We fight in the lightweight class with our own robot team, and for next season I want a new machine: a two-wheeled combat robot with a flipping wedge at the front. We build just one a year, in our own workshop plus whatever we can order in, and we repair it ourselves in the pits. A wheel, the wedge or the batteries should be changeable in 20 minutes with hand tools.

The class limit is 26.8 kg, ready to fight. It should reach 3.5 m/s on the arena's steel floor and last a three-minute bout with 800 W of drive in all. The wedge has to run on the floor, get under an opponent of our own weight and lift one edge of it, so 13.6 kg at the tip, to at least 300 mm. That has to be over within half a second, or they just back off, and I want 40 lifts in a bout. We'll get thrown too: count on ten times our own weight landing on one wheel. Upside down it must still drive, and it mustn't get stuck standing on its tail.

Our pit chargers are for 24 V packs, and our radio is a three-channel 75 MHz set. If the signal drops, the wheels must stop and the weapon must come to rest. The safety crew wants to kill the power and release any other stored energy from outside, without taking covers off, and the wedge must be locked whenever we're out of the arena. It travels in our crate, which is 850 x 420 x 320 mm inside.

---

**What the floor and the opponent ask for**

I start with the forces. At 26.5 kg the robot weighs 260 N, and ten times that on one wheel is 2,600 N. The payload is 13.6 x 9.81 = 133 N at the tip. With only two wheels the robot needs a third point on the floor, and the wedge's tip can be it: I put the centre of mass about 50 mm ahead of the axle. The tip is 458 mm ahead, so it carries 260 x 50 / 458 = 28 N. That keeps it down without much drag.

The wedge is a panel hinged on the front wall, sloping 37° to the floor. The body sits 8° nose-up on 250 mm wheels. They stand 29 mm above the lid, so they still reach the floor upside down.

**Lifting 133 N in half a second**

The worst moment comes with the panel level: 133 N x 0.268 m = 36 N m, and about 38 with the panel's own weight. An electric lifter could do it. A gearmotor like those of the drive weighs 1 kg against about 1.9 kg for cylinder, bottle, regulator, tank and valve. But it needs another reduction and a controller, and its teeth would take every knock that lifts the panel. Gas gives way when the panel rides over something, so I choose CO2 at 10 bar.

A 40 mm bore gives 1,257 N, or 1,130 N after a tenth for the seals. The rod pushes on lugs 60 mm from the hinge. The true lever is 51 mm at rest, 59 mm with the panel level and 43 mm at the end, which makes 58, 67 and 48 N m. A 32 mm bore would give 43 N m at the level position, leaving 5 N m to accelerate an opponent. An opponent tipped about its far edge counts at the tip as a third of its 27 kg. With the panel that makes 9 x 0.268² + 0.05 = 0.7 kg m² to turn through 1.36 rad, which takes √(2 x 1.36 x 0.7 / 5) = 0.6 s. That is too slow.

The stroke is 80 mm, of which 75 is used. Two nylon ropes then hold the panel, 78° up, before the piston reaches its end. At rest, two steel heels under the panel bear on the bottom front rail with the piston 1.5 mm off its cap, so a ram goes into the frame and not through the cylinder. Gas at 2 bar on the rod side closes the panel and keeps the heels seated.

**Not falling on its nose**

Once the tip leaves the floor, the robot has lost its third point, and the payload hangs 505 mm ahead of the axle. If the frame's front edge took over, it would touch about 210 mm ahead, and the wheels would keep only (260 x 160 - 133 x 295) / 210 = 11 N and could not steer. So two 8 mm aluminium toes reach under the panel and carry a polyethylene pad 330 mm ahead, 5 mm above the floor. The wheels then keep (260 x 280 - 133 x 175) / 330 = 150 N. A like pad on the tail, about 4 mm up, lands first when the robot rocks back.

**Two motors in a narrow body**

Two 400 W brushed 24 V gearmotors make the 800 W. Each is 135 mm long behind its mounting face, with its terminals, and has a 31 mm shaft. End to end they need 332 mm between the side walls; with walls and wheels the robot would be 460 mm wide, too much for the crate. So I let them overlap. Each mounts on its own side's bulkhead and passes its can through the other, one 29 mm above the axle's level and one 29 mm below.

Putting the wheel straight on the gearbox would save a chain. But 2,600 N only 30 mm out on its 12 mm shaft gives 78 N m / 170 mm³ = 460 MPa, which would bend it. A number 35 chain from 10 to 30 teeth keeps hits out of the gearbox. With the 20:1 planetary stage the reduction is 60:1, so 18,000 rpm becomes 300 rpm and 3.9 m/s without load.

The tyres slip at about 116 N x 0.8 x 0.125 m = 12 N m per wheel. The drive gives 8 N m lasting and 24 N m at the controller's 46 A limit. At 24 N m the chain pulls 24 / 0.0456 = 530 N, a small part of its 7,800 N strength. Ten teeth make the chain's speed ripple by 5 %; I accept that for the ratio.

Each half axle is 19 mm 42CrMo4, quenched and tempered, in two self-aligning flange bearings, one on the bulkhead and one on the side wall. The wheel's middle is about 47 mm outside the outer bearing's, so a square landing gives 2,600 x 47 / 674 mm³ = 181 MPa. C45 would stand that, but not the whole blow sideways at the tread: 2,600 N x 125 mm / 674 mm³ = 480 MPa can bend it. 42CrMo4 yields only at about 750 MPa in this size; it is dearer and harder to turn.

**Frame, armour and how they're made**

For one robot nothing may need a mould or die. The frame is mild steel angle, 3 mm thick, sawn and welded: we can straighten it and weld it again in the pits. It is welded round its own walls and floor as the jig, then drilled from their holes. The front wall is 2 mm steel because it meets the opponent. The side walls and floor are 3 mm aluminium and the lid is 2 mm, all laser-cut. The walls' screws go into clinch nuts, since there's no reaching behind a wall with a spanner.

The two 8 mm aluminium bulkheads are the core. They carry inner bearings, motors, cylinder and bottle, and tabs locate them in the floor. They're laser-cut, then milled and drilled where fits matter. Pins, axles, hubs and sprockets are turned, with keyways broached. The panel's plate is 3 mm steel with its leading edge ground from below at 30° to a 0.3 mm land.

Mass is tight everywhere. Fifteen 18 mm holes in each top side rail save 15 x 6 g = 90 g a rail, and windows lighten the bulkheads.

**Power, gas and signals**

A bout takes 800 W x 0.05 h = 40 Wh. One 3 Ah pack holds 72 Wh, but 33 A is a lot to ask of it, and both motors at their limit draw far more. Two nickel-cadmium packs in parallel share it, each behind a 40 A fuse. They stand low in the front bays, which also brings the centre of mass forward. Power leads are 12 and 10 gauge silicone; the packs' negative ones run along the floor edges. The 6 mm hose to the cylinder's front end is bowed to follow its small swing. The receiver sits on a tray on the bulkheads, with its aerial under a polycarbonate window, because metal covers would screen it.

**Building and mending it**

The bulkheads are joined round the cylinder on the bench, screwed to the floor, and the whole goes up into the frame from below. Motors and controller deck follow from above, then axles and chains. The motors slide in slots to tension the chains, and a key reaches their screws through the side wall. The panel, bottle, packs, wheels, radio tray and lid come last.

In the pits a wheel comes off with one hexagon collar. The panel needs its hinge pin, the lug pin and the ropes undone. The packs lift out once the front strip, the window and their straps are off, their plugs are pulled and the aerial is moved aside.

**Check against the brief**

- Mass: 26.5 kg estimated, about 26.75 with leads, hoses and paint. Only about 50 g is spare, so this is to be weighed; if it's over, more must come out of the bulkheads and rails.
- Crate: met, at about 750 x 370 x 280 mm in 850 x 420 x 320.
- Speed: 3.9 m/s without load; under load to be tested.
- Drive and bout: 800 W by rating, and 144 Wh in 24 V packs, the chargers' voltage; that they take nickel-cadmium is to be confirmed. Whether the motors stay cool enough for three minutes is to be tested.
- Wedge on the floor: met at rest and at steady speed, with 28 N on the tip, and by calculation in starts on the controllers' ramp, at 0.31 g against 0.43 g; missed in anything harder, such as braking hard out of reverse, as below.
- Lift: 13.6 kg is met through the whole travel, with at least 48 N m against at most 38. The tip reaches about 330 mm with the body dipped onto its toes, so 300 is met. I estimate 0.27 s under load and 65 lifts from a filling, both to be tested. A slippery opponent may slide off before it goes over; the grip needed has to be worked out.
- Landing on one wheel: the plain axle holds by calculation, with 181 MPa in a square landing and 480 MPa if the whole blow comes sideways at the tread, against about 750 MPa. Its 15 mm clip groove, at half the moment, sees 185 and 490 MPa before the notch is counted; that, the keyseats, the shoulder's corners and repeated blows must be worked out before we turn it. We carry a spare all the same. Wheel, bearings and side wall are to be tested.
- Upside down: met for driving, on the wheels and a ball that stands up through the front strip. The wedge is no use that way up.
- On its tail: a roller makes it lean 18°, past an estimated balance at 14°. Four degrees is thin; to be tested.
- Radio: the 75 MHz receiver's three channels cover two wheels and the weapon. Without a signal the controllers stop the wheels and the valve's coil drops, so the panel closes; to be tested before each event.
- Safety: met for the power and the gas past the shut-off. The master switch, bottle shut-off and dump valve are worked from outside, and a pin locks the left heel to its toe. At full gas pressure the pin takes 1,257 x 51 / 68 = 940 N, only 19 MPa in shear; the pin's bending, the toe and its M4 screws are still to be calculated for that. The bottle stays charged behind its shut-off unless it is emptied through the dump valve; whether the safety crew allows that, we have yet to ask.
- Repairs in 20 minutes: hand tools are enough; the time is to be tested.
- One a year: met, with no tooling.

The weakness I can't remove is the axle in the middle of the body. Above roughly 0.43 g the robot rocks back onto its tail pad and the tip rises about 8 mm. The pad limits that; the driver has to be gentle when closing in and when braking out of reverse. The speed controllers therefore have a forward ramp, set to take 1.5 s from rest to full speed: fresh packs give about 28 V, so it's 3.9 x 28 / 24 / 1.5 = 3.0 m/s², or 0.31 g. That costs us quicker starts and turns, and is to be tested with fresh packs. It doesn't cover braking out of reverse, so that miss stays open: we need controllers that hold this below 0.43 g too.

design.py (build123d, millimetres) builds the pieces and their assembly, and ends with product, the parts list, where each made piece names the folder of its shop programs. Its other words: bodies: what moves as one, the first standing still; joins: how the copies of a body hold; joints: a tree, each at 0 in the pose drawn; after: joints that move first; loose: taken away before the rest moves; stops: copies that meet at the end of a range; loops: pins that close a linkage; couples: gears, screws, belts and cables; rolls: how it runs on the floor; cables: drawn only; order: each copy with the way it comes from, and how far; show: about six seconds of the product at work; along: threaded on before the wire is fixed; yearly: how many are made in a year; spec: the ratings, loads, sizes and flows of such a product; drives: what moves each axis; tools: tool points with their payload. Part 1 of 3:

FILE: design.py
"""A two-wheeled lightweight combat robot with a gas-driven flipping panel.

Body coordinates start in the middle of the axle: x to the rear, y to the robot's right, z up.
Panel coordinates start on the hinge pin: x toward the tip, z out of the plate.
"""
from math import asin, atan2, cos, degrees, radians, sin, tan

from build123d import *


# Stance
WHEEL_R = 125
PITCH = 8  # nose up, on the wheels and the panel's tip, which takes 28 N
PANEL_DROP = 45  # below the body's level

# Frame of square-edged steel angle: welded round its walls and floor, which serve as the jig, and then drilled from their holes
HALF_L, HALF_W, BOTTOM, TOP = 220, 127, -90, 94
LEG, FOOT, POST, ANGLE_T = 30, 20, 20, 3
END_T, SIDE_T, FLOOR_T, LID_T = 2, 3, 3, 2
SEAM = 0.5
WALL_X = HALF_L + END_T
BAND_X = WALL_X + ANGLE_T
POST_Y = HALF_W - ANGLE_T
INSIDE_Y = POST_Y - SIDE_T
BAND_TOP = BOTTOM + LEG
POST_FOOT, POST_HEAD = BOTTOM + ANGLE_T, TOP - ANGLE_T
UNDERSIDE, LID_TOP = BOTTOM - FLOOR_T, TOP + LID_T
CLEAR = {3: 3.4, 4: 4.5, 5: 5.5, 6: 6.6, 8: 9, 10: 11}

# Armour screws
SIDE_TOP_SCREWS = [(x, 79) for x in (-191, 0, 131, 179)]
SIDE_LOW_SCREWS = [(x, -77) for x in (-161, 0, 161)]
POST_SCREW_Y, POST_TOP_Z, END_TOP_Z, END_LOW_Z = 113, 70, 75, -73
FRONT_TOP_SCREWS = [(y, END_TOP_Z) for y in (-88, -40, 66)]
FRONT_LOW_SCREWS = [(y, END_LOW_Z) for y in (-95, -77, 28, 77, 95)]
REAR_TOP_SCREWS = [(y, END_TOP_Z) for y in (-80, 80)]
REAR_LOW_SCREWS = [(y, END_LOW_Z) for y in (-80, 80)]
FLOOR_SCREW_X, FLOOR_SCREW_Y, FLOOR_END = (-180, -65, 65, 180), 114, 202
WELD_NUT_AF, WELD_NUT_H, WELD_NUT_PILOT = 10, 4, 7  # DIN 929 M5
CLINCH = {4: (5.4, 7.9, 2), 5: (6.4, 8.7, 2), 6: (8.7, 11, 4)}  # hole, body and height of self-clinching nuts
CLINCH_HOLE = {d: sizes[0] for d, sizes in CLINCH.items()}

# What slides on the floor
SKID_FRONT, SKID_SIZE, SKID_CHAMFER = -230, (2 * HALF_W, 30, 8), 2
SKID_X, SKID_SCREW_Y = -212, (-95, -50, 50, 95)
WEAR_SIZE, WEAR_CHAMFER, WEAR_SUNK, WEAR_THREAD = (104, 34, 10), 4, 1, 13  # one pad on the toes and one on the tail
TOE_REACH, TOE_LIFT, TOE_FOOT = 330, 5, 28  # along the floor from the axle, and above it
TOE_END, TOE_DEPTH, TOE_SCREWS = -67, 34, [(-172, 29, 40), (-75, 9, 20)]  # place, grip and length

# Lid
STRIP_FROM, NAME_FROM, NAME_TO, NAME_HALF_W = -215, -141, -48, 120
TONGUE = 5
STRIP_STUDS = [(-202, 80), (-202, -62)]
LID_STUDS = [(208, 28), (208, -78)]
LID_SCREW_X, LID_SCREW_Y = -30, 113
LIGHTEN_D, LIGHTEN_PITCH = 18, 24  # lightening holes in the top side rails, under the lid
LIGHTEN_X = [LID_SCREW_X + k * LIGHTEN_PITCH for k in range(-6, 10) if k]
TRAY_SCREWS = [(165, -20), (154, -60), (88, -20), (52, -60)]
SWITCH_AT, SWITCH_NECK_D, DUMP_AT, KEY_SLOT_X = (-33, 81), 18.5, (-156, -28), 13
SLEEVE_NUT_L = 15
BALL_X, BALL_POST_D, BALL_POST_H, BALL_D = -177, 34, 25, 25
CUP_D, CUP_DEPTH, BALL_FOOT_H = 29, 13, 2
BRIDGE_T, BRIDGE_EAR, BRIDGE_TOP = 22, 26, TOP - 1

# Tail roller
ROLLER_X, ROLLER_Z, ROLLER_D, ROLLER_W, ROLLER_FACE_Y = 256, 65, 54, 28, -64
SLEEVE_D, SLEEVE_L, SLEEVE_HEAD, ROLLER_RECESS = 12, 24, 2, 7
ROLLER_BRACKET_Y, ROLLER_BRACKET = -35, (45, 30, 4, 42)  # reach, foot, wall, height
ROLLER_SCREWS = [(ROLLER_BRACKET_Y + 19, ROLLER_Z + dz) for dz in (13, -13)]

# Hinge and panel
HINGE_X, HINGE_Z, HINGE_D, HINGE_PLAY, HINGE_L = -238, -7, 12, 0.08, 220
BRACKET_Y, BRACKET_L, BRACKET_SCREW_DZ = 96, 104, 37
CLIP_Y, CLIP_HOLE_D = 103.2, 2.4
RAIL_Y, RAIL_TOP, RAIL_TAPER, RAIL_TIP = 92, 16, 178, 263
RAIL_HEEL, RAIL_HEEL_LEAN, RAIL_HEEL_R = -7, 10, 10  # leaning, to clear the wall at full lift
PLATE_T, PLATE_FROM, PLATE_TO, PLATE_HALF_W = 3, 48, 268, 88
PLATE_TOP = RAIL_TOP - ANGLE_T
PLATE_BEVEL, PLATE_LAND = 30, 0.3
PLATE_BOLT_X, PLATE_BOLT_Y = (62, 199, 252), 77
BOSS_D, BOSS_L, BUSH_D, BUSH_FLANGE, BUSH_PRESS = 20, 15, 15, 3.5, 0.03
TUBE, TUBE_WALL, TUBE_R, TUBE_X, TUBE_Z, VENT_D, VENT_Y = 20, 2, 3, 82, -1, 4, 60
LUG_ARM, LUG_ANGLE, LUG_R, LUG_T, LUG_GAP, LUG_PIN_D = 60, -76, 12, 5, 13, 10
GAUGE_Y, HOSE_HOLE = -28, (-30, 10)
ROD_SLOT_W, ROD_SLOT_Z = 36, (-81, -36)  # the way of lugs and rod
STOP_Y, STOP_T, STOP_Z = 46.5, 5, (-87, -69)  # the heels that rest on the front rail
LOCK_AT, LOCK_D, LOCK_PLAY, LOCK_DRAW = (-252, -74), 8, 0.5, 40  # the pin through heel and toe
ROPE_D, ROPE_ON_HEEL, ROPE_ON_TOE, ROPE_LEAD_IN = 8, (-272, -70), (-256, -112), 1.5

# Flipper cylinder, 40 bore
ANCHOR_X, ANCHOR_Z, ANCHOR_D, TANG_W = 17, -60, 12, 16
PIN_PLAY, CLIP_GAP, LEAD_IN = 0.06, 0.6, 0.5
BORE, STROKE, ROD_D, PISTON_L, CHAMBER_FROM = 40, 80, 16, 20, 36
PISTON_GAP = 1.5  # to the rear cap, with the heels on the rail
ROD_THREAD_D, ROD_PITCH, ROD_THREAD_L, ROD_IN_EYE = 12, 1.25, 24, 17  # the eye sets that gap, from 1 in to 5 out
EYE_REACH, EYE_D, EYE_W, EYE_FLAT, EYE_THREAD, EYE_BUSH_D = 42, 20, 12, 14, 20, 12
PORTS, PORT_HEIGHT = [(0, 25), (6, 148)], 28.5  # across and along the barrel; the rear elbow swings midway between the inner bearings
TRAVEL = STROKE - PISTON_GAP
LIFT, HELD_TRAVEL = 83, 75  # what the stroke gives; the stretched ropes hold the piston there, at 78 degrees

# Wheels
WHEEL_Y, WHEEL_W, RIM_R, WHEEL_BOSS_R, WHEEL_BOSS_W = 153, 42, 98, 32, 34
RIBS, RIB_PHASE = 8, 7
HUB_D, HUB_FLANGE_D, HUB_FLANGE_T, HUB_SCREW_R = 30, 62, 6, 23
COLLAR_D, COLLAR_FLANGE, COLLAR_AF, COLLAR_L = 50, 3, 38, 13
NECK_D, NECK_L, HUB_RECESS_D, HUB_RECESS = 24, 6, 25, 6.5  # the collar's thread goes on into the hub
HUB_SEAT_Y, COLLAR_Y = WHEEL_Y - WHEEL_BOSS_W / 2, WHEEL_Y + WHEEL_BOSS_W / 2

# Half axles: 3/4 in shaft, 3/16 in keys, 3/4-16 UNF end
AXLE_D, AXLE_PLAY, AXLE_FROM, AXLE_TO, AXLE_PITCH, AXLE_THREAD_Y = 19.05, 0.04, 4, 185, 25.4 / 16, 163
KEY, KEYSEAT_R, KEYWAY_R = 4.76, 6.85, 11.75
AXLE_GROOVE_D, AXLE_GROOVE_W, END_PLAY = 15, 1.55, 0.3  # for a DIN 6799 clip
SHOULDER_D = 27
KEYSEATS = [(45, 86), (131, 156)]
BEARING_BOLTS, BEARING_FLANGE, BEARING_RING, BEARING_SET = 90, 11, (2.3, 33.3), 29  # two-bolt flange unit 204
BEARING_SPIGOT, BEARING_PILOT = (50, 2.5), 50.3
SHOULDER_Y, HUB_FROM = INSIDE_Y - BEARING_RING[0], 126

# Chain drive: ANSI 35 chain, 42 links
CHAIN_PITCH, CHAIN_BUSH_D, CHAIN_INSIDE, TOOTH_W, SEAT_R = 9.525, 5.08, 4.78, 4.3, 2.6
AXLE_TEETH, MOTOR_TEETH, CENTRES, CHAIN_Y = 30, 10, 100.2, 66
AXLE_SPROCKET_D, AXLE_SPROCKET_HUB, MOTOR_SPROCKET_D, MOTOR_SPROCKET_HUB = 96, 36, 35, 20
TOOTH_RELIEF = (1.2, 4.8)  # ANSI B29.1 side chamfer, across and along the tooth
SPROCKET_FACE, MOTOR_SPROCKET_FACE = CHAIN_Y - TOOTH_W / 2, CHAIN_Y + TOOTH_W / 2
AXLE_SPROCKET_L = INSIDE_Y - BEARING_RING[1] - SPROCKET_FACE
AXLE_SET_Z = AXLE_SPROCKET_L - 9  # the set screw
MOTOR_ANGLE = {side: -17 * side for side in (-1, 1)}  # left and right, above the body's level
TOOTH_PHASE = (MOTOR_ANGLE[-1] - 90) % (360 / AXLE_TEETH)  # from the keyway to a tooth gap
MOTOR_SHAFT_D, MOTOR_KEY, MOTOR_KEYWAY_R, MOTOR_SHAFT_L, MOTOR_SHOULDER = 12, 4, 7.8, 31, (15, 3)
SHAFT_WASHER_D, SHAFT_WASHER_T = 16, 3
MOTOR_FLANGE_D, MOTOR_PILOT_D, MOTOR_SCREW_R = 60, 22, 25  # six M5 on 50
MOTOR_SCREW_ANGLES = (90, 150, 210, 270)  # the four nearest the axle
GEARBOX_D, GEARBOX_L, CAN_D, CAN_L = 52, 58, 44, 70
SLACKEN, TIGHTEN, DRIVER_D = 1.5, 5.5, 9.5  # the motor's way in its slots, 2.6 % of chain wear
TENSION = SLACKEN + TIGHTEN

# Bulkheads and what they carry
BULKHEAD_Y, BULKHEAD_T, BULKHEAD_FRONT, BULKHEAD_REAR, BULKHEAD_TOP = 36, 8, -190, 124, 56
BULKHEAD_OUT, BULKHEAD_MID = BULKHEAD_Y + BULKHEAD_T, BULKHEAD_Y + BULKHEAD_T / 2
MOTOR_SPROCKET_L = MOTOR_SPROCKET_FACE - BULKHEAD_Y - MOTOR_SHOULDER[1]
BULKHEAD_SCREW_X, EDGE_THREAD = (10, 100), 12
TAB_X, TAB_L, TAB_PLAY = (-35, 55), 20, 0.3  # the bulkheads' tabs in the floor
WINDOWS = [((-180, -131), (-70, -14)), ((-119, -59), (-70, -14)), ((-157, -102), (-5, 12)), ((-34, 1), (-80, -33)), ((33, 58), (-80, -22)),
           ((66, 92), (-80, -62)), ((-20, 4), (33, 49)), ((24, 58), (22, 47))]  # they lighten the bulkheads, from and to in x and z
WALL_TIES = [(-48, 36), (-48, -46)]  # they also back the battery trays
BOTTLE_X, BOTTLE_Z, BOTTLE_D, BAND_T = -186, 44, 60, 2
SADDLE_X, SADDLE_T, SADDLE_Z, SADDLE_SCREW_Z, CAP_EAR, CAP_W = (-171, -88), 12, (-8, 34), (-2, 12), 16, 2 * BULKHEAD_OUT
CLAMP_R = BOTTLE_D / 2 + BAND_T - 0.4  # the rubber band is squeezed by a fifth
VALVE_X, VALVE_H, VALVE_SCREW_X, VALVE_OUTLET_X, LIFT_OUTLET_Y, REGULATOR_X = 32, 24, (38, 72), (42, 56), -6, 28
REDUCER_THREAD = (9.73, 0.907)  # G1/8
TANK_X, TANK_D, TANK_L, TANK_PORT_Y, TANK_PORT_R = 161, 50, 150, 15, 28
TANK_CLAMP_Y, TANK_CLAMP_W, TANK_CLAMP_T, TANK_EAR_T, TANK_SCREW_DX = 42, 15, 3.5, 2, 29

# Electrics
PACK_X, PACK_SIZE, PAD_T, PAD_DX, STRAP_W, STRAP_T = -123, (130, 50, 100), 8, 42, 38, 1.5
TRAY_T, TRAY_BEND_R, TRAY_H, TRAY_X = 2, 2, 132, (-63, 68)
BUFFER_H, BUFFER_T = 40, 20
PACK_Y, PACK_Z = BULKHEAD_OUT + PACK_SIZE[1] / 2, BOTTOM + TRAY_T + PAD_T
PACK_TOP = PACK_Z + PACK_SIZE[2]
DECK_SIZE, MOUNT_H = (58, 190, 2), 15
DECK_TOP = BOTTOM + MOUNT_H + DECK_SIZE[2]
CONTROLLER_X, CONTROLLER_Y, CONTROLLER_HOLES = 172, 60, [(-21, 27), (21, -27)]
MOUNTS = [(CONTROLLER_X + dx, side * CONTROLLER_Y + dy) for side in (-1, 1) for dx, dy in CONTROLLER_HOLES]
BLOCK_SCREW_DX = 12
SHELF_X, SHELF_Y, SHELF_T, SHELF_SCREW_X = (-53, 21), (35, 96), 3, (-26, 10)
SHELF_TOP = BULKHEAD_TOP + SHELF_T
SWITCH_H = LID_TOP - SHELF_TOP
FUSE_AT, FUSE_HOLES, SWITCH_HOLES = (-18, 56), [(-8, 0), (20, 0)], [(-11, -8), (11, 8)]
RADIO_POST_L, RADIO_TRAY_T, RADIO_FROM, RADIO_SCREW_X = 30, 2, 62, (70, 112)
RADIO_TOP = TOP - RADIO_POST_L
RADIO_SEAT = RADIO_TOP - RADIO_TRAY_T
TANK_Z = RADIO_SEAT - TANK_CLAMP_T - TANK_D / 2
RECEIVER_AT, RECEIVER_HOLES = (118, -61), [(-17, 0), (17, 0)]
BOARD_AT, BOARD_SIZE, BOARD_POST_L = (122, 12), (68, 46, 1.6), 8
BOARD_HOLES = [(dx, dy) for dx in (-29, 29) for dy in (-18, 18)]

# Screw heads, pitches and nuts by thread size
BUTTON_HEAD = {3: (5.7, 1.65), 4: (7.6, 2.2), 5: (9.5, 2.75), 6: (10.5, 3.3), 8: (14, 4.4)}
THREAD_PITCH = {3: 0.5, 4: 0.7, 5: 0.8, 6: 1, 8: 1.25, 10: 1.5, ROD_THREAD_D: ROD_PITCH}
CAP_HEAD = {4: 7, 5: 8.5, 6: 10}
NUT = {4: (7, 3.2), 5: (8, 4.7), 6: (10, 5.2), 8: (13, 6.8), 10: (16, 8.4), 12: (18, 6)}  # the M12 is a thin nut
LOCK_NUT_H = {4: 5, 5: 6.2, 8: 9.2, 10: 11.4}
SINK_D = {d: 2.24 * d for d in (4, 5)}  # ISO 10642

SIDES = (-1, 1)
UP, DOWN, AHEAD, BACK, LEFT, RIGHT = (0, 0, 1), (0, 0, -1), (-1, 0, 0), (1, 0, 0), (0, -1, 0), (0, 1, 0)
OUT, IN = {-1: LEFT, 1: RIGHT}, {-1: RIGHT, 1: LEFT}
ON_BASE = (Align.CENTER, Align.CENTER, Align.MIN)
UNDER_TOP = (Align.CENTER, Align.CENTER, Align.MAX)
POST_SCREW_Z = (POST_TOP_Z, HINGE_Z + BRACKET_SCREW_DZ, HINGE_Z - BRACKET_SCREW_DZ)
POST_SCREWS = [(side * POST_SCREW_Y, z) for side in SIDES for z in POST_SCREW_Z]
BEARING_SCREWS = [(side * BEARING_BOLTS / 2, 0) for side in SIDES]
FLOOR_SCREWS = [(x, side * FLOOR_SCREW_Y) for side in SIDES for x in FLOOR_SCREW_X]
SKID_SCREWS = [(SKID_X, y) for y in SKID_SCREW_Y]
LID_SCREWS = [(LID_SCREW_X, side * LID_SCREW_Y) for side in SIDES]
BULKHEAD_SCREWS = [(x, side * BULKHEAD_MID) for side in SIDES for x in BULKHEAD_SCREW_X]
RADIO_SCREWS = [(x, side * BULKHEAD_MID) for side in SIDES for x in RADIO_SCREW_X]
TANK_SCREWS = [(TANK_X - TANK_SCREW_DX, side * TANK_CLAMP_Y) for side in SIDES]
TAIL_SCREWS = [(side * BULKHEAD_MID, END_LOW_Z) for side in SIDES]
PACK_SCREWS = [(PACK_X + dx, side * PACK_Y) for side in SIDES for dx in (-PAD_DX, PAD_DX)]
PLATE_BOLTS = [(x, side * PLATE_BOLT_Y) for x in PLATE_BOLT_X for side in SIDES]


def polar(r, angle):
    return r * cos(radians(angle)), r * sin(radians(angle))


def shifted(points, by):
    return [(x + by[0], y + by[1]) for x, y in points]


def pitch_radius(teeth):
    return CHAIN_PITCH / 2 / sin(radians(180 / teeth))


LUG_AT = polar(LUG_ARM, LUG_ANGLE)
MOTOR_AT = {side: polar(CENTRES, MOTOR_ANGLE[side]) for side in SIDES}
HUB_SCREWS = [polar(HUB_SCREW_R, 45 + 90 * k) for k in range(4)]
MOTOR_SCREWS = [polar(MOTOR_SCREW_R, angle) for angle in MOTOR_SCREW_ANGLES]
GEARBOX_HOLES = [polar(MOTOR_SCREW_R, 30 + 60 * k) for k in range(6)]
MOTOR_SLOTS = {side: shifted([polar(MOTOR_SCREW_R, angle + MOTOR_ANGLE[side]) for angle in MOTOR_SCREW_ANGLES], (x + (TIGHTEN - SLACKEN) / 2, z))
               for side, (x, z) in MOTOR_AT.items()}
SHELF_PART_SCREWS = shifted(SWITCH_HOLES, SWITCH_AT) + shifted(FUSE_HOLES, FUSE_AT)

BODY = Pos(0, 0, WHEEL_R) * Rot(0, PITCH, 0)
PANEL_IN_BODY = Pos(HINGE_X, 0, HINGE_Z) * Rot(0, 0, 180) * Rot(0, PANEL_DROP, 0)
PANEL = BODY * PANEL_IN_BODY
TOE_SOLE = BODY.inverse() * Pos(-TOE_REACH, 0, TOE_LIFT + WEAR_SIZE[2])  # level with the floor
LUG_PIN = (PANEL_IN_BODY * Pos(LUG_AT[0], 0, LUG_AT[1])).position
CYLINDER_LINE = LUG_PIN - Vector(ANCHOR_X, 0, ANCHOR_Z)
EYE_FOOT = CYLINDER_LINE.length - EYE_REACH
ROD_END = EYE_FOOT + ROD_IN_EYE
ROD_SHOULDER = ROD_END - ROD_THREAD_L
CYLINDER_IN_BODY = Location(Plane((ANCHOR_X, 0, ANCHOR_Z), x_dir=RIGHT, z_dir=CYLINDER_LINE)) * Rot(0, 0, 180)
CYLINDER = BODY * CYLINDER_IN_BODY


def side_view(frame, x, z):
    """The body's x and z of a place in another frame."""
    place = (frame * Pos(x, 0, z)).position
    return place.X, place.Z


# ---------------------------------------------------------------- features used by many pieces

def drill(d, mouths, way, depth, point=False):
    """Holes from each mouth along a direction; a blind one ends in the drill's point."""
    for mouth in mouths:
        plane = Plane(mouth, z_dir=way)
        with Locations(plane):
            Cylinder(d / 2, depth, align=ON_BASE, mode=Mode.SUBTRACT)
        if point:
            with Locations(plane.offset(depth)):
                Cone(d / 2, 0, d / 2 / tan(radians(70)), align=ON_BASE, mode=Mode.SUBTRACT)


def tap(d, mouths, way, depth):
    """Blind threads, drilled three pitches deeper."""
    pitch = THREAD_PITCH[d]
    drill(d - pitch, mouths, way, depth + 3 * pitch, point=True)
    drill(d, mouths, way, depth)


def pin_hole(d, mouth):
    """Reamed down through a plate, with a lead-in."""
    with Locations(mouth):
        CounterSinkHole(d / 2, d / 2 + LEAD_IN, counter_sink_angle=90)


def sunk_holes(d, mouths, way, depth, deeper=0):
    with Locations(*[Plane(mouth, z_dir=-Vector(way)) for mouth in mouths]):
        CounterSinkHole(CLEAR[d] / 2, SINK_D[d] / 2 + deeper, depth, counter_sink_angle=90)


def rope_eye(place, thickness):
    """Through a plate that lies on z = 0, chamfered on both faces."""
    with Locations(Plane((*place, thickness), z_dir=UP), Plane((*place, 0), z_dir=DOWN)):
        CounterSinkHole(CLEAR[ROPE_D] / 2, CLEAR[ROPE_D] / 2 + ROPE_LEAD_IN, thickness, counter_sink_angle=90)


def holes(d, points):
    with Locations(*points):
        Circle(d / 2, mode=Mode.SUBTRACT)


def rounded(corners, r):
    with BuildSketch() as sketch:
        Polygon(*corners, align=None)
        fillet(sketch.vertices(), r)
    return sketch.sketch


def spin(profile):
    """A half section of (radius, z) corners, revolved about z."""
    with BuildSketch(Plane.XZ) as half:
        Polygon(*profile, align=None)
    revolve(half.sketch, Axis.Z)


def block(x, y, z, mode=Mode.ADD):
    with Locations((x[0], y[0], z[0])):
        Box(x[1] - x[0], y[1] - y[0], z[1] - z[0], align=Align.MIN, mode=mode)


def peg(d, start, way, length):
    with Locations(Plane(start, z_dir=way)):
        Cylinder(d / 2, length, align=ON_BASE)


def hexagon(across, z, height, mode=Mode.ADD):
    with BuildSketch(Plane.XY.offset(z)) as outline:
        RegularPolygon(across / 2, 6, major_radius=False)
    extrude(outline.sketch, height, mode=mode)


def angle_bar(length, flange, web, wall=ANGLE_T, mitred=False):
    """Angle along x about its middle: the flange lies along y, the web along z."""
    with BuildSketch(Plane.YZ) as section:
        Polygon((0, 0), (flange, 0), (flange, wall), (wall, wall), (wall, web), (0, web), align=None)
    extrude(section.sketch, length / 2, both=True)
    if mitred:
        with BuildSketch() as plan:
            Polygon((-length / 2, 0), (length / 2, 0), (length / 2 - web, web), (web - length / 2, web), align=None)
        extrude(plan.sketch, web, mode=Mode.INTERSECT)


def web_holes(d, points, wall=ANGLE_T):
    drill(d, [(x, 0, z) for x, z in points], RIGHT, wall)


def flange_holes(d, points, wall=ANGLE_T):
    drill(d, [(x, y, 0) for x, y in points], UP, wall)


def tooth_outline(teeth, outside_d, phase):
    """Roller seats joined by flanks struck from the neighbouring seats, topped by the blank."""
    step, seats = 360 / teeth, [Vector(polar(pitch_radius(teeth), phase + k * 360 / teeth)) for k in range(teeth)]
    flank_r = CHAIN_PITCH - SEAT_R
    with BuildSketch() as sketch:
        with BuildLine():
            for k, seat in enumerate(seats):
                ahead = seats[(k + 1) % teeth]
                root_in, root_out = seat + (ahead - seat) * (SEAT_R / CHAIN_PITCH), ahead + (seat - ahead) * (SEAT_R / CHAIN_PITCH)
                peak = (seat + ahead) / 2 + Vector(polar((flank_r**2 - CHAIN_PITCH**2 / 4) ** 0.5, phase + (k + 0.5) * step))
                ThreePointArc(seat + (seats[k - 1] - seat) * (SEAT_R / CHAIN_PITCH), seat - seat.normalized() * SEAT_R, root_in)
                RadiusArc(root_in, peak, -flank_r)
                RadiusArc(peak, root_out, -flank_r)
        make_face()
        Circle(outside_d / 2, mode=Mode.INTERSECT)
    return sketch.sketch


def sprocket_rim(outside_d):
    """The half section of the toothed plate, with the side chamfers that lead the chain on."""
    (across, along), r = TOOTH_RELIEF, outside_d / 2
    return [(r - along, 0), (r, across), (r, TOOTH_W - across), (r - along, TOOTH_W)]


def toothed_plate(teeth, outside_d, phase):
    extrude(tooth_outline(teeth, outside_d, phase), TOOTH_W, dir=UP)
    (across, along), r = TOOTH_RELIEF, outside_d / 2
    for face, inward in ((0, 1), (TOOTH_W, -1)):
        with BuildSketch(Plane.XZ) as relief:
            Polygon((r - along, face), (r + along / 2, face), (r + along / 2, face + inward * 1.5 * across), align=None)
        revolve(relief.sketch, Axis.Z, mode=Mode.SUBTRACT)


def keyed_bore(d, key, to, length):
    """A through bore with lead-ins and a keyway toward +x."""
    with BuildSketch(Plane.XZ) as half:
        Polygon((0, 0), (d / 2 + 0.4, 0), (d / 2, 0.4), (d / 2, length - 0.4), (d / 2 + 0.4, length), (0, length), align=None)
    revolve(half.sketch, Axis.Z, mode=Mode.SUBTRACT)
    block((0, to), (-key / 2, key / 2), (0, length), Mode.SUBTRACT)


# ---------------------------------------------------------------- frame

def make_bottom_side_rail():
    with BuildPart() as rail:
        angle_bar(2 * BAND_X, FOOT, LEG, mitred=True)
        web_holes(CLEAR[6], [(x, z - BOTTOM) for x, z in SIDE_LOW_SCREWS])
        flange_holes(WELD_NUT_PILOT, [(x, HALF_W - FLOOR_SCREW_Y) for x in FLOOR_SCREW_X])
    return rail.part


def make_bottom_front_rail():
    with BuildPart() as rail:
        angle_bar(2 * HALF_W, FOOT, LEG, mitred=True)
        web_holes(CLEAR[6], [(-y, z - BOTTOM) for y, z in FRONT_LOW_SCREWS + [(GAUGE_Y, END_LOW_Z)]])
        flange_holes(WELD_NUT_PILOT, [(y, BAND_X + SKID_X) for y in SKID_SCREW_Y])
        with BuildSketch(Plane.XZ):  # way for the lugs and the rod
            with Locations((0, ROD_SLOT_Z[0] - BOTTOM)):
                RectangleRounded(ROD_SLOT_W, LEG, 6, align=(Align.CENTER, Align.MIN))
        extrude(amount=-ANGLE_T, mode=Mode.SUBTRACT)
    return rail.part


def make_bottom_rear_rail():
    with BuildPart() as rail:
        angle_bar(2 * HALF_W, FOOT, LEG, mitred=True)
        web_holes(CLEAR[6], [(y, z - BOTTOM) for y, z in REAR_LOW_SCREWS])
        web_holes(CLEAR[4], [(y, z - BOTTOM) for y, z in TAIL_SCREWS])
    return rail.part


def make_top_side_rail(side):
    with BuildPart() as rail:
        angle_bar(2 * HALF_L, LEG, LEG)
        web_holes(CLEAR[6], [(side * x, TOP - z) for x, z in SIDE_TOP_SCREWS])
        flange_holes(WELD_NUT_PILOT, [(side * LID_SCREW_X, HALF_W - LID_SCREW_Y)])
        flange_holes(LIGHTEN_D, [(side * x, (LEG + ANGLE_T) / 2) for x in LIGHTEN_X])
    return rail.part


def make_top_left_rail():
    return make_top_side_rail(-1)


def make_top_right_rail():
    return make_top_side_rail(1)


def make_top_front_rail():
    with BuildPart() as rail:
        angle_bar(2 * (HALF_W - LEG), LEG, LEG)
        web_holes(CLINCH_HOLE[6], [(y, TOP - z) for y, z in FRONT_TOP_SCREWS])
        flange_holes(4, [(y, HALF_L + x) for x, y in STRIP_STUDS])
    return rail.part


def make_top_rear_rail():
    with BuildPart() as rail:
        angle_bar(2 * (HALF_W - LEG), LEG, LEG)
        web_holes(CLINCH_HOLE[6], [(-y, TOP - z) for y, z in REAR_TOP_SCREWS])
        web_holes(CLINCH_HOLE[5], [(-y, TOP - z) for y, z in ROLLER_SCREWS[:1]])
        flange_holes(4, [(-y, HALF_L - x) for x, y in LID_STUDS])
    return rail.part


def make_corner_post(hand):
    """Each hand stands at two opposite corners; the web takes the end wall."""
    with BuildPart() as post:
        angle_bar(POST_HEAD - POST_FOOT, POST, POST)
        web_holes(CLINCH_HOLE[6], [(hand * (z - (POST_HEAD + POST_FOOT) / 2), POST_Y - POST_SCREW_Y) for z in POST_SCREW_Z])
    return post.part


def make_left_post():
    return make_corner_post(1)


def make_right_post():
    return make_corner_post(-1)


# ---------------------------------------------------------------- armour

def end_wall_outline():
    """Full width over the posts; the tongue goes down behind the bottom rail."""
    wide, narrow, step, foot = HALF_W - 1, POST_Y - POST - 1, BAND_TOP + SEAM, POST_FOOT + 1
    return rounded([(-narrow, foot), (narrow, foot), (narrow, step), (wide, step), (wide, POST_HEAD), (-wide, POST_HEAD), (-wide, step), (-narrow, step)], 1)


def make_front_wall():
    with BuildPart() as wall:
        with BuildSketch():
            add(end_wall_outline())
            holes(CLEAR[6], FRONT_TOP_SCREWS + POST_SCREWS + [(GAUGE_Y, END_LOW_Z)])
            holes(CLINCH_HOLE[6], FRONT_LOW_SCREWS)
            holes(8, [HOSE_HOLE])
            with Locations((0, sum(ROD_SLOT_Z) / 2)):
                RectangleRounded(ROD_SLOT_W, ROD_SLOT_Z[1] - ROD_SLOT_Z[0], 6, mode=Mode.SUBTRACT)
        extrude(amount=END_T)
    return wall.part


def make_rear_wall():
    with BuildPart() as wall:
        with BuildSketch():
            add(end_wall_outline())
            holes(CLEAR[6], REAR_TOP_SCREWS + POST_SCREWS)
            holes(CLEAR[5], ROLLER_SCREWS[:1])
            for d, places in ((6, REAR_LOW_SCREWS), (5, ROLLER_SCREWS[1:]), (4, TAIL_SCREWS)):
                holes(CLINCH_HOLE[d], places)
        extrude(amount=END_T)
    return wall.part


def make_side_wall():
    with BuildPart() as wall:
        with BuildSketch():
            with Locations((0, (POST_HEAD + POST_FOOT) / 2)):
                RectangleRounded(2 * (HALF_L - POST - SEAM), POST_HEAD - POST_FOOT - 2, 2)
            with Locations(*[(x, POST_FOOT) for x in FLOOR_SCREW_X], (LID_SCREW_X, POST_HEAD)):  # to pass the weld nuts
                RectangleRounded(WELD_NUT_AF + 6, 2 * WELD_NUT_H + 2, 2, mode=Mode.SUBTRACT)
            holes(CLINCH_HOLE[6], SIDE_TOP_SCREWS + SIDE_LOW_SCREWS)
            holes(CLEAR[6], WALL_TIES)
            holes(CLEAR[10], BEARING_SCREWS)
            holes(BEARING_PILOT, [(0, 0)])
            with Locations(*[place for side in SIDES for place in MOTOR_SLOTS[side] if abs(place[1]) > DRIVER_D]):  # a key reaches the gearbox screws
                SlotCenterToCenter(TENSION, DRIVER_D, mode=Mode.SUBTRACT)
            x, z = MOTOR_SLOTS[-1][-1]
            with Locations((x, 0)):  # one opening for the two that lie side by side
                RectangleRounded(TENSION + DRIVER_D, 2 * z + DRIVER_D, DRIVER_D / 2, mode=Mode.SUBTRACT)
        extrude(amount=SIDE_T)
    return wall.part


def make_floor():
    """It stops short of the tail, so that the wear pad there lands first."""
    with BuildPart() as floor:
        with BuildSketch():
            add(rounded([(1 - BAND_X, -POST_Y), (FLOOR_END, -POST_Y), (FLOOR_END, POST_Y), (1 - BAND_X, POST_Y)], 4))
            holes(CLEAR[5], FLOOR_SCREWS + SKID_SCREWS)
            holes(CLEAR[4], BULKHEAD_SCREWS + PACK_SCREWS + [(x, 0) for x in VALVE_SCREW_X] + [(x, side * BULKHEAD_MID) for side in SIDES for x, _, _ in TOE_SCREWS])
            with Locations(*[(x, side * BULKHEAD_MID) for side in SIDES for x in TAB_X]):
                RectangleRounded(TAB_L + TAB_PLAY, BULKHEAD_T + TAB_PLAY, TAB_PLAY, mode=Mode.SUBTRACT)
        extrude(amount=FLOOR_T)
        sunk_holes(4, [(x, y, 0) for x, y in MOUNTS], UP, FLOOR_T)
    return floor.part


def make_front_strip():
    with BuildPart() as strip:
        with BuildSketch():
            add(rounded([(STRIP_FROM, -POST_Y), (NAME_FROM, -POST_Y), (NAME_FROM, POST_Y), (STRIP_FROM, POST_Y)], 1))
            holes(CLEAR[4], STRIP_STUDS)
            holes(CLEAR[8], [DUMP_AT])
            holes(BALL_POST_D + 2, [(BALL_X, 0)])
        extrude(amount=LID_T)
    return strip.part


def make_name_panel():
    """The radio window. Its ends lie on the top rails, and its tongues reach under strip and lid."""
    with BuildPart() as panel:
        with BuildSketch():
            RectangleRounded(NAME_TO - NAME_FROM - 2 * SEAM, 2 * NAME_HALF_W, 1)
        extrude(amount=LID_T)
        with BuildSketch():
            RectangleRounded(NAME_TO - NAME_FROM + 2 * TONGUE, 2 * (HALF_W - LEG - SEAM), 3)
        extrude(amount=-LID_T)
    return panel.part


def make_main_lid():
    with BuildPart() as lid:
        with BuildSketch():
            add(rounded([(NAME_TO, -POST_Y), (WALL_X, -POST_Y), (WALL_X, POST_Y), (NAME_TO, POST_Y)], 1))
            holes(CLEAR[4], LID_STUDS)
            holes(CLEAR[5], LID_SCREWS + TRAY_SCREWS)
            holes(SWITCH_NECK_D + 2, [SWITCH_AT])
            with Locations((KEY_SLOT_X, 0)):  # for the key of the gas shut-off
                SlotOverall(26, 9, rotation=-55, mode=Mode.SUBTRACT)
        extrude(amount=LID_T)
    return lid.part


def make_ball_post():
    """Its foot stands on the bridge, below the strip."""
    r, cup, floor, foot = BALL_POST_D / 2, CUP_D / 2, BALL_POST_H - CUP_DEPTH, BRIDGE_T / 2
    with BuildPart() as post:
        spin([(CLEAR[8] / 2, 0), (foot - 0.3, 0), (foot, 0.3), (foot, BALL_FOOT_H), (r - 0.5, BALL_FOOT_H), (r, BALL_FOOT_H + 0.5), (r, BALL_POST_H),
              (cup + 0.5, BALL_POST_H), (cup, BALL_POST_H - 0.5), (cup, floor), (CLEAR[8] / 2, floor)])
    return post.part


def slider(size, edge):
    """A plastic plate whose sliding face is on top."""
    length, width, height = size
    with BuildPart() as plate:
        with BuildSketch():
            RectangleRounded(length, width, 6)
        extrude(amount=height)
        chamfer(plate.faces().sort_by(Axis.Z)[-1].edges(), edge)
    return plate.part


def make_nose_skid():
    """It guards the front rail's edge, and packs the toes against that rail."""
    _, width, height = SKID_SIZE
    with BuildPart() as skid:
        add(slider(SKID_SIZE, SKID_CHAMFER))
        sunk_holes(5, [(y, SKID_X - SKID_FRONT - width / 2, height) for y in SKID_SCREW_Y], DOWN, height)
    return skid.part


def make_wear_pad():
    height = WEAR_SIZE[2]
    with BuildPart() as pad:
        add(slider(WEAR_SIZE, WEAR_CHAMFER))
        sunk_holes(4, [(side * BULKHEAD_MID, 0, height) for side in SIDES], DOWN, height, WEAR_SUNK)
    return pad.part


def make_toe():
    """Seen from the left. It carries a bulkhead on under the panel, so that the robot stands on it while it lifts; its horn takes the lock pin"""
    seat, bottom, notch = UNDERSIDE - SKID_SIZE[2], UNDERSIDE - TOE_DEPTH, (SKID_FRONT - 3, SKID_FRONT + SKID_SIZE[1] + 2)
    (front, front_grip, _), (rear, rear_grip, _) = TOE_SCREWS
    (lock_x, lock_z), horn = LOCK_AT, 10
    sole = [side_view(TOE_SOLE, x, z) for x, z in ((-TOE_FOOT / 2, 16), (-TOE_FOOT / 2, 0), (TOE_FOOT / 2, 0))]
    with BuildPart() as toe:
        with BuildSketch():
            add(rounded([(TOE_END, UNDERSIDE), (notch[1], UNDERSIDE), (notch[1], seat), (lock_x + horn + 3, seat), (lock_x + horn, lock_z + horn), (lock_x - horn, lock_z + horn),
                         (lock_x - horn - 3, seat - 2), *sole, (notch[0] - 5, bottom), (notch[1], bottom), (front - 8, UNDERSIDE - front_grip), (front + 8, UNDERSIDE - front_grip),
                         (rear - 8, UNDERSIDE - rear_grip), (TOE_END, UNDERSIDE - rear_grip)], 3))
            holes(LOCK_D + LOCK_PLAY, [LOCK_AT])
            SlotCenterPoint((-284, -131), (-296, -137), 12, mode=Mode.SUBTRACT)
        extrude(amount=BULKHEAD_T, dir=UP)
        rope_eye(ROPE_ON_TOE, BULKHEAD_T)
        for x, grip, _ in TOE_SCREWS:
            drill(CLEAR[4], [(x, UNDERSIDE, BULKHEAD_T / 2)], LEFT, grip)
        tap(4, [(*side_view(TOE_SOLE, 0, 0), BULKHEAD_T / 2)], (*polar(1, 90 + PITCH), 0), WEAR_THREAD)
    return toe.part


def make_roller_bracket():
    reach, foot, wall, height = ROLLER_BRACKET
    with BuildPart() as bracket:
        angle_bar(height, foot, reach, wall)
        web_holes(CLEAR[8], [(0, ROLLER_X - WALL_X)], wall)
        flange_holes(CLEAR[5], [(z - ROLLER_Z, y - ROLLER_BRACKET_Y) for y, z in ROLLER_SCREWS], wall)
    return bracket.part


def make_roller_sleeve():
    r = (SLEEVE_D - 0.15) / 2
    with BuildPart() as sleeve:
        spin([(4.25, 0), (r - 0.4, 0), (r, 0.4), (r, SLEEVE_L - SLEEVE_HEAD), (9, SLEEVE_L - SLEEVE_HEAD), (9, SLEEVE_L), (4.25, SLEEVE_L)])
    return sleeve.part


def make_tail_roller():
    r, bore, floor = ROLLER_D / 2, SLEEVE_D / 2, ROLLER_W - ROLLER_RECESS
    with BuildPart() as roller:
        spin([(bore, 0), (r - 3, 0), (r, 3), (r, ROLLER_W - 3), (r - 3, ROLLER_W), (11, ROLLER_W), (11, floor), (bore, floor)])
    return roller.part


# ---------------------------------------------------------------- hinge and panel

def make_hinge_bracket():
    with BuildPart() as bracket:
        angle_bar(BRACKET_L, LEG, LEG)
        pin_hole(HINGE_D, Plane((0, 0, -HINGE_X - WALL_X), z_dir=LEFT))
        flange_holes(CLEAR[6], [(side * BRACKET_SCREW_DZ, POST_SCREW_Y - BRACKET_Y) for side in SIDES])
    return bracket.part


def make_hinge_pin():
    r, end = (HINGE_D - HINGE_PLAY) / 2, HINGE_L / 2
    with BuildPart() as pin:
        spin([(0, -end), (r - 1, -end), (r, 1 - end), (r, end - 1), (r - 1, end), (0, end)])
        drill(CLIP_HOLE_D, [(r, 0, side * CLIP_Y) for side in SIDES], AHEAD, 2 * r)
    return pin.part


def make_panel_rail(side):
    """side is the sign of its y on the panel. The web has a round heel, and tapers toward the tip."""
    heel = RAIL_HEEL - LEG * tan(radians(RAIL_HEEL_LEAN))
    corners = [(RAIL_HEEL, 0), (heel, LEG), (RAIL_TAPER, LEG), (RAIL_TIP, ANGLE_T), (RAIL_TIP, 0)]
    with BuildPart() as rail:
        angle_bar(2 * RAIL_TIP, LEG, LEG)
        with BuildSketch(Plane.XZ) as web:
            Polygon(*[(side * x, z) for x, z in corners], align=None)
            fillet(web.vertices().sort_by_distance((side * heel, LEG))[0], RAIL_HEEL_R)
        extrude(amount=LEG, both=True, mode=Mode.INTERSECT)
        web_holes(BUSH_D, [(0, RAIL_TOP)])
        flange_holes(CLEAR[5], [(side * x, RAIL_Y - PLATE_BOLT_Y) for x in PLATE_BOLT_X])
    return rail.part


def make_left_panel_rail():
    return make_panel_rail(1)


def make_right_panel_rail():
    return make_panel_rail(-1)


def make_hinge_boss():
    with BuildPart() as boss:
        spin([(BUSH_D / 2, 0), (BOSS_D / 2, 0), (BOSS_D / 2, BOSS_L - 0.5), (BOSS_D / 2 - 0.5, BOSS_L), (BUSH_D / 2, BOSS_L)])
    return boss.part


def make_hinge_bush():
    bore, seat, end = HINGE_D / 2, (BUSH_D + BUSH_PRESS) / 2, BOSS_L + ANGLE_T
    with BuildPart() as bush:
        spin([(bore, 0.3 - BUSH_FLANGE), (bore + 0.3, -BUSH_FLANGE), (10, -BUSH_FLANGE), (10, 0), (seat, 0), (seat, end - 0.5), (seat - 0.5, end), (bore, end)])
    return bush.part


def make_cross_tube():
    with BuildPart() as tube:
        with BuildSketch(Plane.XZ):
            RectangleRounded(TUBE, TUBE, TUBE_R)
            RectangleRounded(TUBE - 2 * TUBE_WALL, TUBE - 2 * TUBE_WALL, TUBE_R - TUBE_WALL, mode=Mode.SUBTRACT)
        extrude(amount=RAIL_Y - ANGLE_T, both=True)
        drill(VENT_D, [(0, VENT_Y, -TUBE / 2)], UP, TUBE_WALL)  # vent for welding
    return tube.part


def make_lug():
    """Drawn in the panel's side view; the notch sits on two faces of the cross tube."""
    near, far, under = TUBE_X - TUBE / 2, TUBE_X + TUBE / 2, TUBE_Z - TUBE / 2
    with BuildPart() as lug:
        with BuildSketch():
            Polygon((near - 7, TUBE_Z + 4), (near, TUBE_Z + 4), (near, under), (far, under), (far, under - 7),
                    *shifted([polar(LUG_R, -55), polar(LUG_R, 131)], LUG_AT), align=None)
            with Locations(LUG_AT):
                Circle(LUG_R)
        extrude(amount=LUG_T)
        pin_hole(LUG_PIN_D, (*LUG_AT, LUG_T))
    return lug.part


def make_stop_heel():
    """Drawn in the body's side view. It is welded to two faces of the cross tube; its end is filed until it meets the front rail as the tip meets the floor."""
    near, far, under = TUBE_X - TUBE / 2, TUBE_X + TUBE / 2 - TUBE_R, TUBE_Z - TUBE / 2
    seat = [side_view(PANEL_IN_BODY, x, z) for x, z in ((near - 7, TUBE_Z + 4), (near, TUBE_Z + 4), (near, under), (far, under), (far, under - 8))]
    with BuildPart() as heel:
        with BuildSketch():
            Polygon(*seat, *[(-BAND_X, z) for z in STOP_Z], align=None)
            holes(LOCK_D + LOCK_PLAY, [LOCK_AT])
        extrude(amount=STOP_T, dir=UP)
        rope_eye(ROPE_ON_HEEL, STOP_T)
    return heel.part


def make_panel_plate():
    rise = PLATE_T - PLATE_LAND
    with BuildPart() as plate:
        with BuildSketch():
            add(rounded([(PLATE_FROM, -PLATE_HALF_W), (PLATE_TO, -PLATE_HALF_W), (PLATE_TO, PLATE_HALF_W), (PLATE_FROM, PLATE_HALF_W)], 1.5))
            holes(CLEAR[5], PLATE_BOLTS)
        extrude(amount=PLATE_T)
        with BuildSketch(Plane.XZ):  # the leading edge is ground from below
            Polygon((PLATE_TO - rise / tan(radians(PLATE_BEVEL)), 0), (PLATE_TO, 0), (PLATE_TO, rise), align=None)
        extrude(amount=PLATE_HALF_W, both=True, mode=Mode.SUBTRACT)
    return plate.part


def make_rod_eye():
    """The pin's axis is x; the thread opens toward -z."""
    r = EYE_D / 2
    with BuildPart() as eye:
        spin([(0, -EYE_REACH), (r - 1, -EYE_REACH), (r, 1 - EYE_REACH), (r, r - 2), (r - 3, r + 1), (0, r + 1)])
        for side in SIDES:
            block(sorted((side * EYE_W / 2, side * r)), (-r, r), (-EYE_FLAT, r + 1), Mode.SUBTRACT)
        drill(EYE_BUSH_D, [(r, 0, 0)], AHEAD, EYE_D)
        tap(ROD_THREAD_D, [(0, 0, -EYE_REACH)], UP, EYE_THREAD)
    return eye.part


def make_eye_bush():
    bore, seat = LUG_PIN_D / 2, (EYE_BUSH_D + BUSH_PRESS) / 2
    with BuildPart() as bush:
        spin([(bore, 0.3), (bore + 0.3, 0), (seat, 0), (seat, EYE_W - 0.3), (seat - 0.3, EYE_W), (bore + 0.3, EYE_W), (bore, EYE_W - 0.3)])
    return bush.part


def pin_end(d, grip, groove_d, groove_w):
    """The corners of a pin's end; its E-clip's groove starts just past the grip."""
    r, start = (d - PIN_PLAY) / 2, grip + CLIP_GAP
    end = start + groove_w + 2.5
    return [(r, start), (groove_d / 2, start), (groove_d / 2, start + groove_w), (r, start + groove_w), (r, end - 0.8), (r - 0.8, end), (0, end)]


def make_lug_pin():
    head, shank = LUG_PIN_D / 2 + 2, (LUG_PIN_D - PIN_PLAY) / 2
    with BuildPart() as pin:
        spin([(0, -3), (head, -3), (head, 0), (shank, 0), *pin_end(LUG_PIN_D, LUG_GAP + 2 * LUG_T, 8, 1.05)])  # groove for DIN 6799 8
    return pin.part


def make_anchor_pin():
    end = pin_end(ANCHOR_D, BULKHEAD_OUT, 9, 1.15)  # grooves for DIN 6799 9
    with BuildPart() as pin:
        spin([(r, -z) for r, z in reversed(end)] + end)
    return pin.part


def spacer(outside, bore, length):
    with BuildPart() as tube:
        spin([(bore / 2, 0), (outside / 2 - 0.4, 0), (outside / 2, 0.4), (outside / 2, length - 0.4), (outside / 2 - 0.4, length), (bore / 2, length)])
    return tube.part


def make_anchor_spacer():
    return spacer(18, ANCHOR_D + 0.2, BULKHEAD_Y - TANG_W / 2 - 0.5)


# ---------------------------------------------------------------- wheel drive

def bulkhead_sketch(side):
    """Seen from the left. It carries its own side's gearbox and passes the other side's motor can; both slide out to the rear."""
    with BuildSketch() as sketch:
        add(rounded([(BULKHEAD_FRONT, BOTTOM), (PACK_X - 22, BOTTOM), (PACK_X - 22, PACK_Z), (PACK_X + 22, PACK_Z), (PACK_X + 22, BOTTOM),
                     (BULKHEAD_REAR, BOTTOM), (BULKHEAD_REAR, RADIO_SEAT), (RADIO_FROM, RADIO_SEAT), (RADIO_FROM - 6, BULKHEAD_TOP), (-56, BULKHEAD_TOP),
                     (-68, BOTTLE_Z), (BULKHEAD_FRONT, BOTTLE_Z)], 2.9))
        with Locations(*[(x, BOTTOM) for x in TAB_X]):
            Rectangle(TAB_L, 2 * FLOOR_T - 1)
        for (front, rear), (low, high) in WINDOWS:
            add(rounded([(front, low), (rear, low), (rear, high), (front, high)], 6), mode=Mode.SUBTRACT)
        with Locations((PACK_X, PACK_TOP + 4)):  # for the battery strap
            RectangleRounded(STRAP_W + 8, 8, 3.5, mode=Mode.SUBTRACT)
        holes(BEARING_PILOT, [(0, 0)])
        holes(CLEAR[10], BEARING_SCREWS)
        with Locations(*MOTOR_SLOTS[side]):  # for the chain's tension
            SlotCenterToCenter(TENSION, CLEAR[5], mode=Mode.SUBTRACT)
        for (x, z), width in ((MOTOR_AT[side], MOTOR_PILOT_D + 0.4), (MOTOR_AT[-side], CAN_D + 1.5)):
            with Locations((BULKHEAD_REAR, z)):
                SlotCenterToCenter(2 * (BULKHEAD_REAR - x + SLACKEN), width, mode=Mode.SUBTRACT)
        fillet(sketch.vertices().group_by(Axis.X)[-1].filter_by_position(Axis.Y, BOTTOM + 4, RADIO_SEAT - 4), 2)
    return sketch.sketch


def bulkhead_threads(side):
    """The mouths of the M4 threads in its edges."""
    return ([(x, BOTTOM) for x in (*BULKHEAD_SCREW_X, *[screw[0] for screw in TOE_SCREWS])] + [(x, BOTTLE_Z) for x in (BALL_X, SADDLE_X[1])]
            + [(x, BULKHEAD_TOP) for x in SHELF_SCREW_X if side > 0] + [(x, RADIO_SEAT) for x in RADIO_SCREW_X])


def make_bulkhead(side):
    """z = 0 is its right face."""
    face, way = (BULKHEAD_T, DOWN) if side < 0 else (0, UP)
    with BuildPart() as plate:
        extrude(bulkhead_sketch(side), BULKHEAD_T, dir=UP)
        pin_hole(ANCHOR_D, (ANCHOR_X, ANCHOR_Z, BULKHEAD_T))
        for x, z in WALL_TIES:
            pin_hole(6, Plane((x, z, face), z_dir=-Vector(way)))
        sunk_holes(5, [(x, z, face) for x in SADDLE_X for z in SADDLE_SCREW_Z], way, BULKHEAD_T, 0.2)
        for x, z in bulkhead_threads(side):
            tap(4, [(x, z, BULKHEAD_T / 2)], RIGHT if z == BOTTOM else LEFT, EDGE_THREAD)
    return plate.part


def make_left_bulkhead():
    return make_bulkhead(-1)


def make_right_bulkhead():
    return make_bulkhead(1)


def make_wall_tie():
    return spacer(12, 7, INSIDE_Y - BULKHEAD_OUT)

def half_axle_profile():
    """The collar, at 60 N m, draws the hub against the shoulder, which also stops on the outer bearing. The clip only keeps the sprocket on."""
    r, relief, groove, flank, shoulder = (AXLE_D - AXLE_PLAY) / 2, AXLE_D / 2 - 1.2, AXLE_GROOVE_D / 2, SPROCKET_FACE - END_PLAY, SHOULDER_D / 2
    return [(0, AXLE_FROM), (r - 1, AXLE_FROM), (r, AXLE_FROM + 1), (r, flank - AXLE_GROOVE_W), (groove, flank - AXLE_GROOVE_W), (groove, flank), (r, flank),
            (r, SHOULDER_Y), (shoulder, SHOULDER_Y), (shoulder, HUB_FROM), (r, HUB_FROM),
            (r, AXLE_THREAD_Y - 3.5), (relief, AXLE_THREAD_Y - 3.5), (relief, AXLE_THREAD_Y),
            (AXLE_D / 2, AXLE_THREAD_Y), (AXLE_D / 2, AXLE_TO - 1.2), (relief, AXLE_TO), (0, AXLE_TO)]


def make_half_axle():
    """z is the distance from the robot's middle; the keyseats face +x."""
    with BuildPart() as axle:
        spin(half_axle_profile())
        with BuildSketch(Plane.YZ.offset(KEYSEAT_R)):
            for start, end in KEYSEATS:
                with Locations((0, (start + end) / 2)):
                    SlotOverall(end - start, KEY, rotation=90)
        extrude(amount=KEY, mode=Mode.SUBTRACT)
    return axle.part


def make_axle_sprocket():
    hub, length = AXLE_SPROCKET_HUB / 2, AXLE_SPROCKET_L
    with BuildPart() as sprocket:
        toothed_plate(AXLE_TEETH, AXLE_SPROCKET_D, TOOTH_PHASE)
        spin([(0, TOOTH_W), (hub, TOOTH_W), (hub, length - 1), (hub - 1, length), (0, length)])
        keyed_bore(AXLE_D, KEY, KEYWAY_R, length)
        drill(16, [(*polar(30, 30 + 60 * k), 0) for k in range(6)], UP, TOOTH_W)
        drill(5, [(hub, 0, AXLE_SET_Z)], AHEAD, hub)
    return sprocket.part


def make_motor_sprocket():
    """A screw in the shaft's end holds its hub against the shaft's shoulder."""
    hub, length = MOTOR_SPROCKET_HUB / 2, MOTOR_SPROCKET_L
    with BuildPart() as sprocket:
        toothed_plate(MOTOR_TEETH, MOTOR_SPROCKET_D, 0)
        spin([(0, TOOTH_W), (hub, TOOTH_W), (hub, length - 0.5), (hub - 0.5, length), (0, length)])
        keyed_bore(MOTOR_SHAFT_D, MOTOR_KEY, MOTOR_KEYWAY_R, length)
    return sprocket.part


def make_shaft_washer():
    with BuildPart() as washer:
        with BuildSketch():
            Circle(SHAFT_WASHER_D / 2)
            holes(CLEAR[5], [(0, 0)])
        extrude(amount=SHAFT_WASHER_T)
    return washer.part


def wheel_hub_profile():
    """The nose bears on the axle's shoulder; the spigot centres the wheel."""
    seat, end, nose, spigot, flange = HUB_SEAT_Y - HUB_FROM, COLLAR_Y - HUB_FROM, HUB_D / 2 - 1, HUB_D / 2 - 0.05, HUB_FLANGE_D / 2
    return [(0, 0), (nose - 0.5, 0), (nose, 0.5), (nose, seat - HUB_FLANGE_T), (flange, seat - HUB_FLANGE_T), (flange, seat), (spigot, seat),
            (spigot, end - 0.8), (spigot - 0.8, end), (0, end)]


def make_wheel_hub():
    with BuildPart() as hub:
        spin(wheel_hub_profile())
        keyed_bore(AXLE_D, KEY, KEYWAY_R, COLLAR_Y - HUB_FROM)
        drill(HUB_RECESS_D, [(0, 0, COLLAR_Y - HUB_FROM)], DOWN, HUB_RECESS)
        drill(CLEAR[6], [(x, y, HUB_SEAT_Y - HUB_FROM) for x, y in HUB_SCREWS], DOWN, HUB_FLANGE_T)
    return hub.part


def make_hub_collar():
    r = COLLAR_D / 2
    with BuildPart() as collar:
        hexagon(COLLAR_AF, COLLAR_FLANGE, COLLAR_L - COLLAR_FLANGE)
        with BuildSketch(Plane.XZ):
            Polygon((COLLAR_AF / 2, COLLAR_L), (r, COLLAR_L), (r, COLLAR_L - 4), align=None)
        revolve(axis=Axis.Z, mode=Mode.SUBTRACT)
        Cylinder(r, COLLAR_FLANGE, align=ON_BASE)
        spin([(0, -NECK_L), (NECK_D / 2 - 0.5, -NECK_L), (NECK_D / 2, 0.5 - NECK_L), (NECK_D / 2, 0), (0, 0)])
        drill(AXLE_D, [(0, 0, COLLAR_L)], DOWN, COLLAR_L + NECK_L)
    return collar.part


# ---------------------------------------------------------------- mounts for gas and electrics

def make_bottle_saddle():
    low, high = SADDLE_Z
    with BuildPart() as saddle:
        with BuildSketch():
            with Locations((0, (low + high) / 2)):
                Rectangle(2 * BULKHEAD_Y, high - low)
            holes(2 * CLAMP_R, [(0, BOTTLE_Z)])
        extrude(amount=SADDLE_T / 2, both=True)
        for side in SIDES:
            tap(5, [(side * BULKHEAD_Y, z, 0) for z in SADDLE_SCREW_Z], (-side, 0, 0), EDGE_THREAD)
    return saddle.part


def make_bottle_cap():
    with BuildPart() as cap:
        with BuildSketch() as arch:
            Rectangle(CAP_W, CAP_EAR, align=(Align.CENTER, Align.MIN))
            Circle(CLAMP_R + 5)
            fillet(arch.vertices().filter_by(lambda v: v.Y > 1 and abs(v.X) < BULKHEAD_Y), 3.5)
            Rectangle(100, 50, align=(Align.CENTER, Align.MAX), mode=Mode.SUBTRACT)
            Circle(CLAMP_R, mode=Mode.SUBTRACT)
        extrude(amount=SADDLE_T / 2, both=True)
        drill(CLEAR[4], [(side * BULKHEAD_MID, CAP_EAR, 0) for side in SIDES], LEFT, CAP_EAR)
    return cap.part


def make_ball_bridge():
    """The bottle's front cap. It takes a landing on the ball round the bottle and into both bulkheads."""
    ear, crown, height = BULKHEAD_Y - 3, BRIDGE_T / 2 + 2, BRIDGE_TOP - BOTTLE_Z
    right = [(CAP_W / 2, 0), (CAP_W / 2, BRIDGE_EAR), (ear, BRIDGE_EAR), (crown, height)]
    with BuildPart() as bridge:
        with BuildSketch() as arch:
            Polygon(*right, *[(-x, y) for x, y in reversed(right)], align=None)
            fillet(arch.vertices().filter_by(lambda v: abs(abs(v.X) - ear) < 0.01), 5.5)
            Circle(CLAMP_R, mode=Mode.SUBTRACT)
        extrude(amount=BRIDGE_T / 2, both=True)
        drill(CLEAR[4], [(side * BULKHEAD_MID, BRIDGE_EAR, 0) for side in SIDES], LEFT, BRIDGE_EAR)
        drill(8, [(0, height, 0)], LEFT, height)
    return bridge.part


def make_battery_tray():
    """Its rear wall stands between the pack and the chain, and leans on the two wall ties."""
    front, rear = TRAY_X
    with BuildPart() as tray:
        with BuildSketch(Plane.XZ) as section:
            Polygon((front, 0), (rear, 0), (rear, TRAY_H), (rear - TRAY_T, TRAY_H), (rear - TRAY_T, TRAY_T), (front, TRAY_T), align=None)
            fillet(section.vertices().sort_by_distance((rear, 0))[0], TRAY_BEND_R + TRAY_T)
            fillet(section.vertices().sort_by_distance((rear - TRAY_T, TRAY_T))[0], TRAY_BEND_R)
        extrude(amount=PACK_SIZE[1] / 2 - 1, both=True)
        drill(CLEAR[4], [(dx, 0, 0) for dx in (-PAD_DX, PAD_DX)], UP, TRAY_T)
    return tray.part


def make_battery_buffer():
    """From the front wall to the pack."""
    with BuildPart() as buffer:
        with BuildSketch():
            RectangleRounded(PACK_X - PACK_SIZE[0] / 2 + HALF_L - SEAM, BUFFER_H, 3, align=(Align.MIN, Align.CENTER))
        extrude(amount=BUFFER_T)
    return buffer.part


def make_battery_pad():
    with BuildPart() as pad:
        with BuildSketch():
            RectangleRounded(38, PACK_SIZE[1] - 4, 3)
            holes(14, [(0, 0)])
        extrude(amount=PAD_T)
    return pad.part


def make_controller_deck():
    with BuildPart() as deck:
        with BuildSketch():
            RectangleRounded(*DECK_SIZE[:2], 5)
            holes(CLEAR[4], shifted(MOUNTS + [(CONTROLLER_X + side * BLOCK_SCREW_DX, 0) for side in SIDES], (-CONTROLLER_X, 0)))
        extrude(amount=DECK_SIZE[2])
    return deck.part
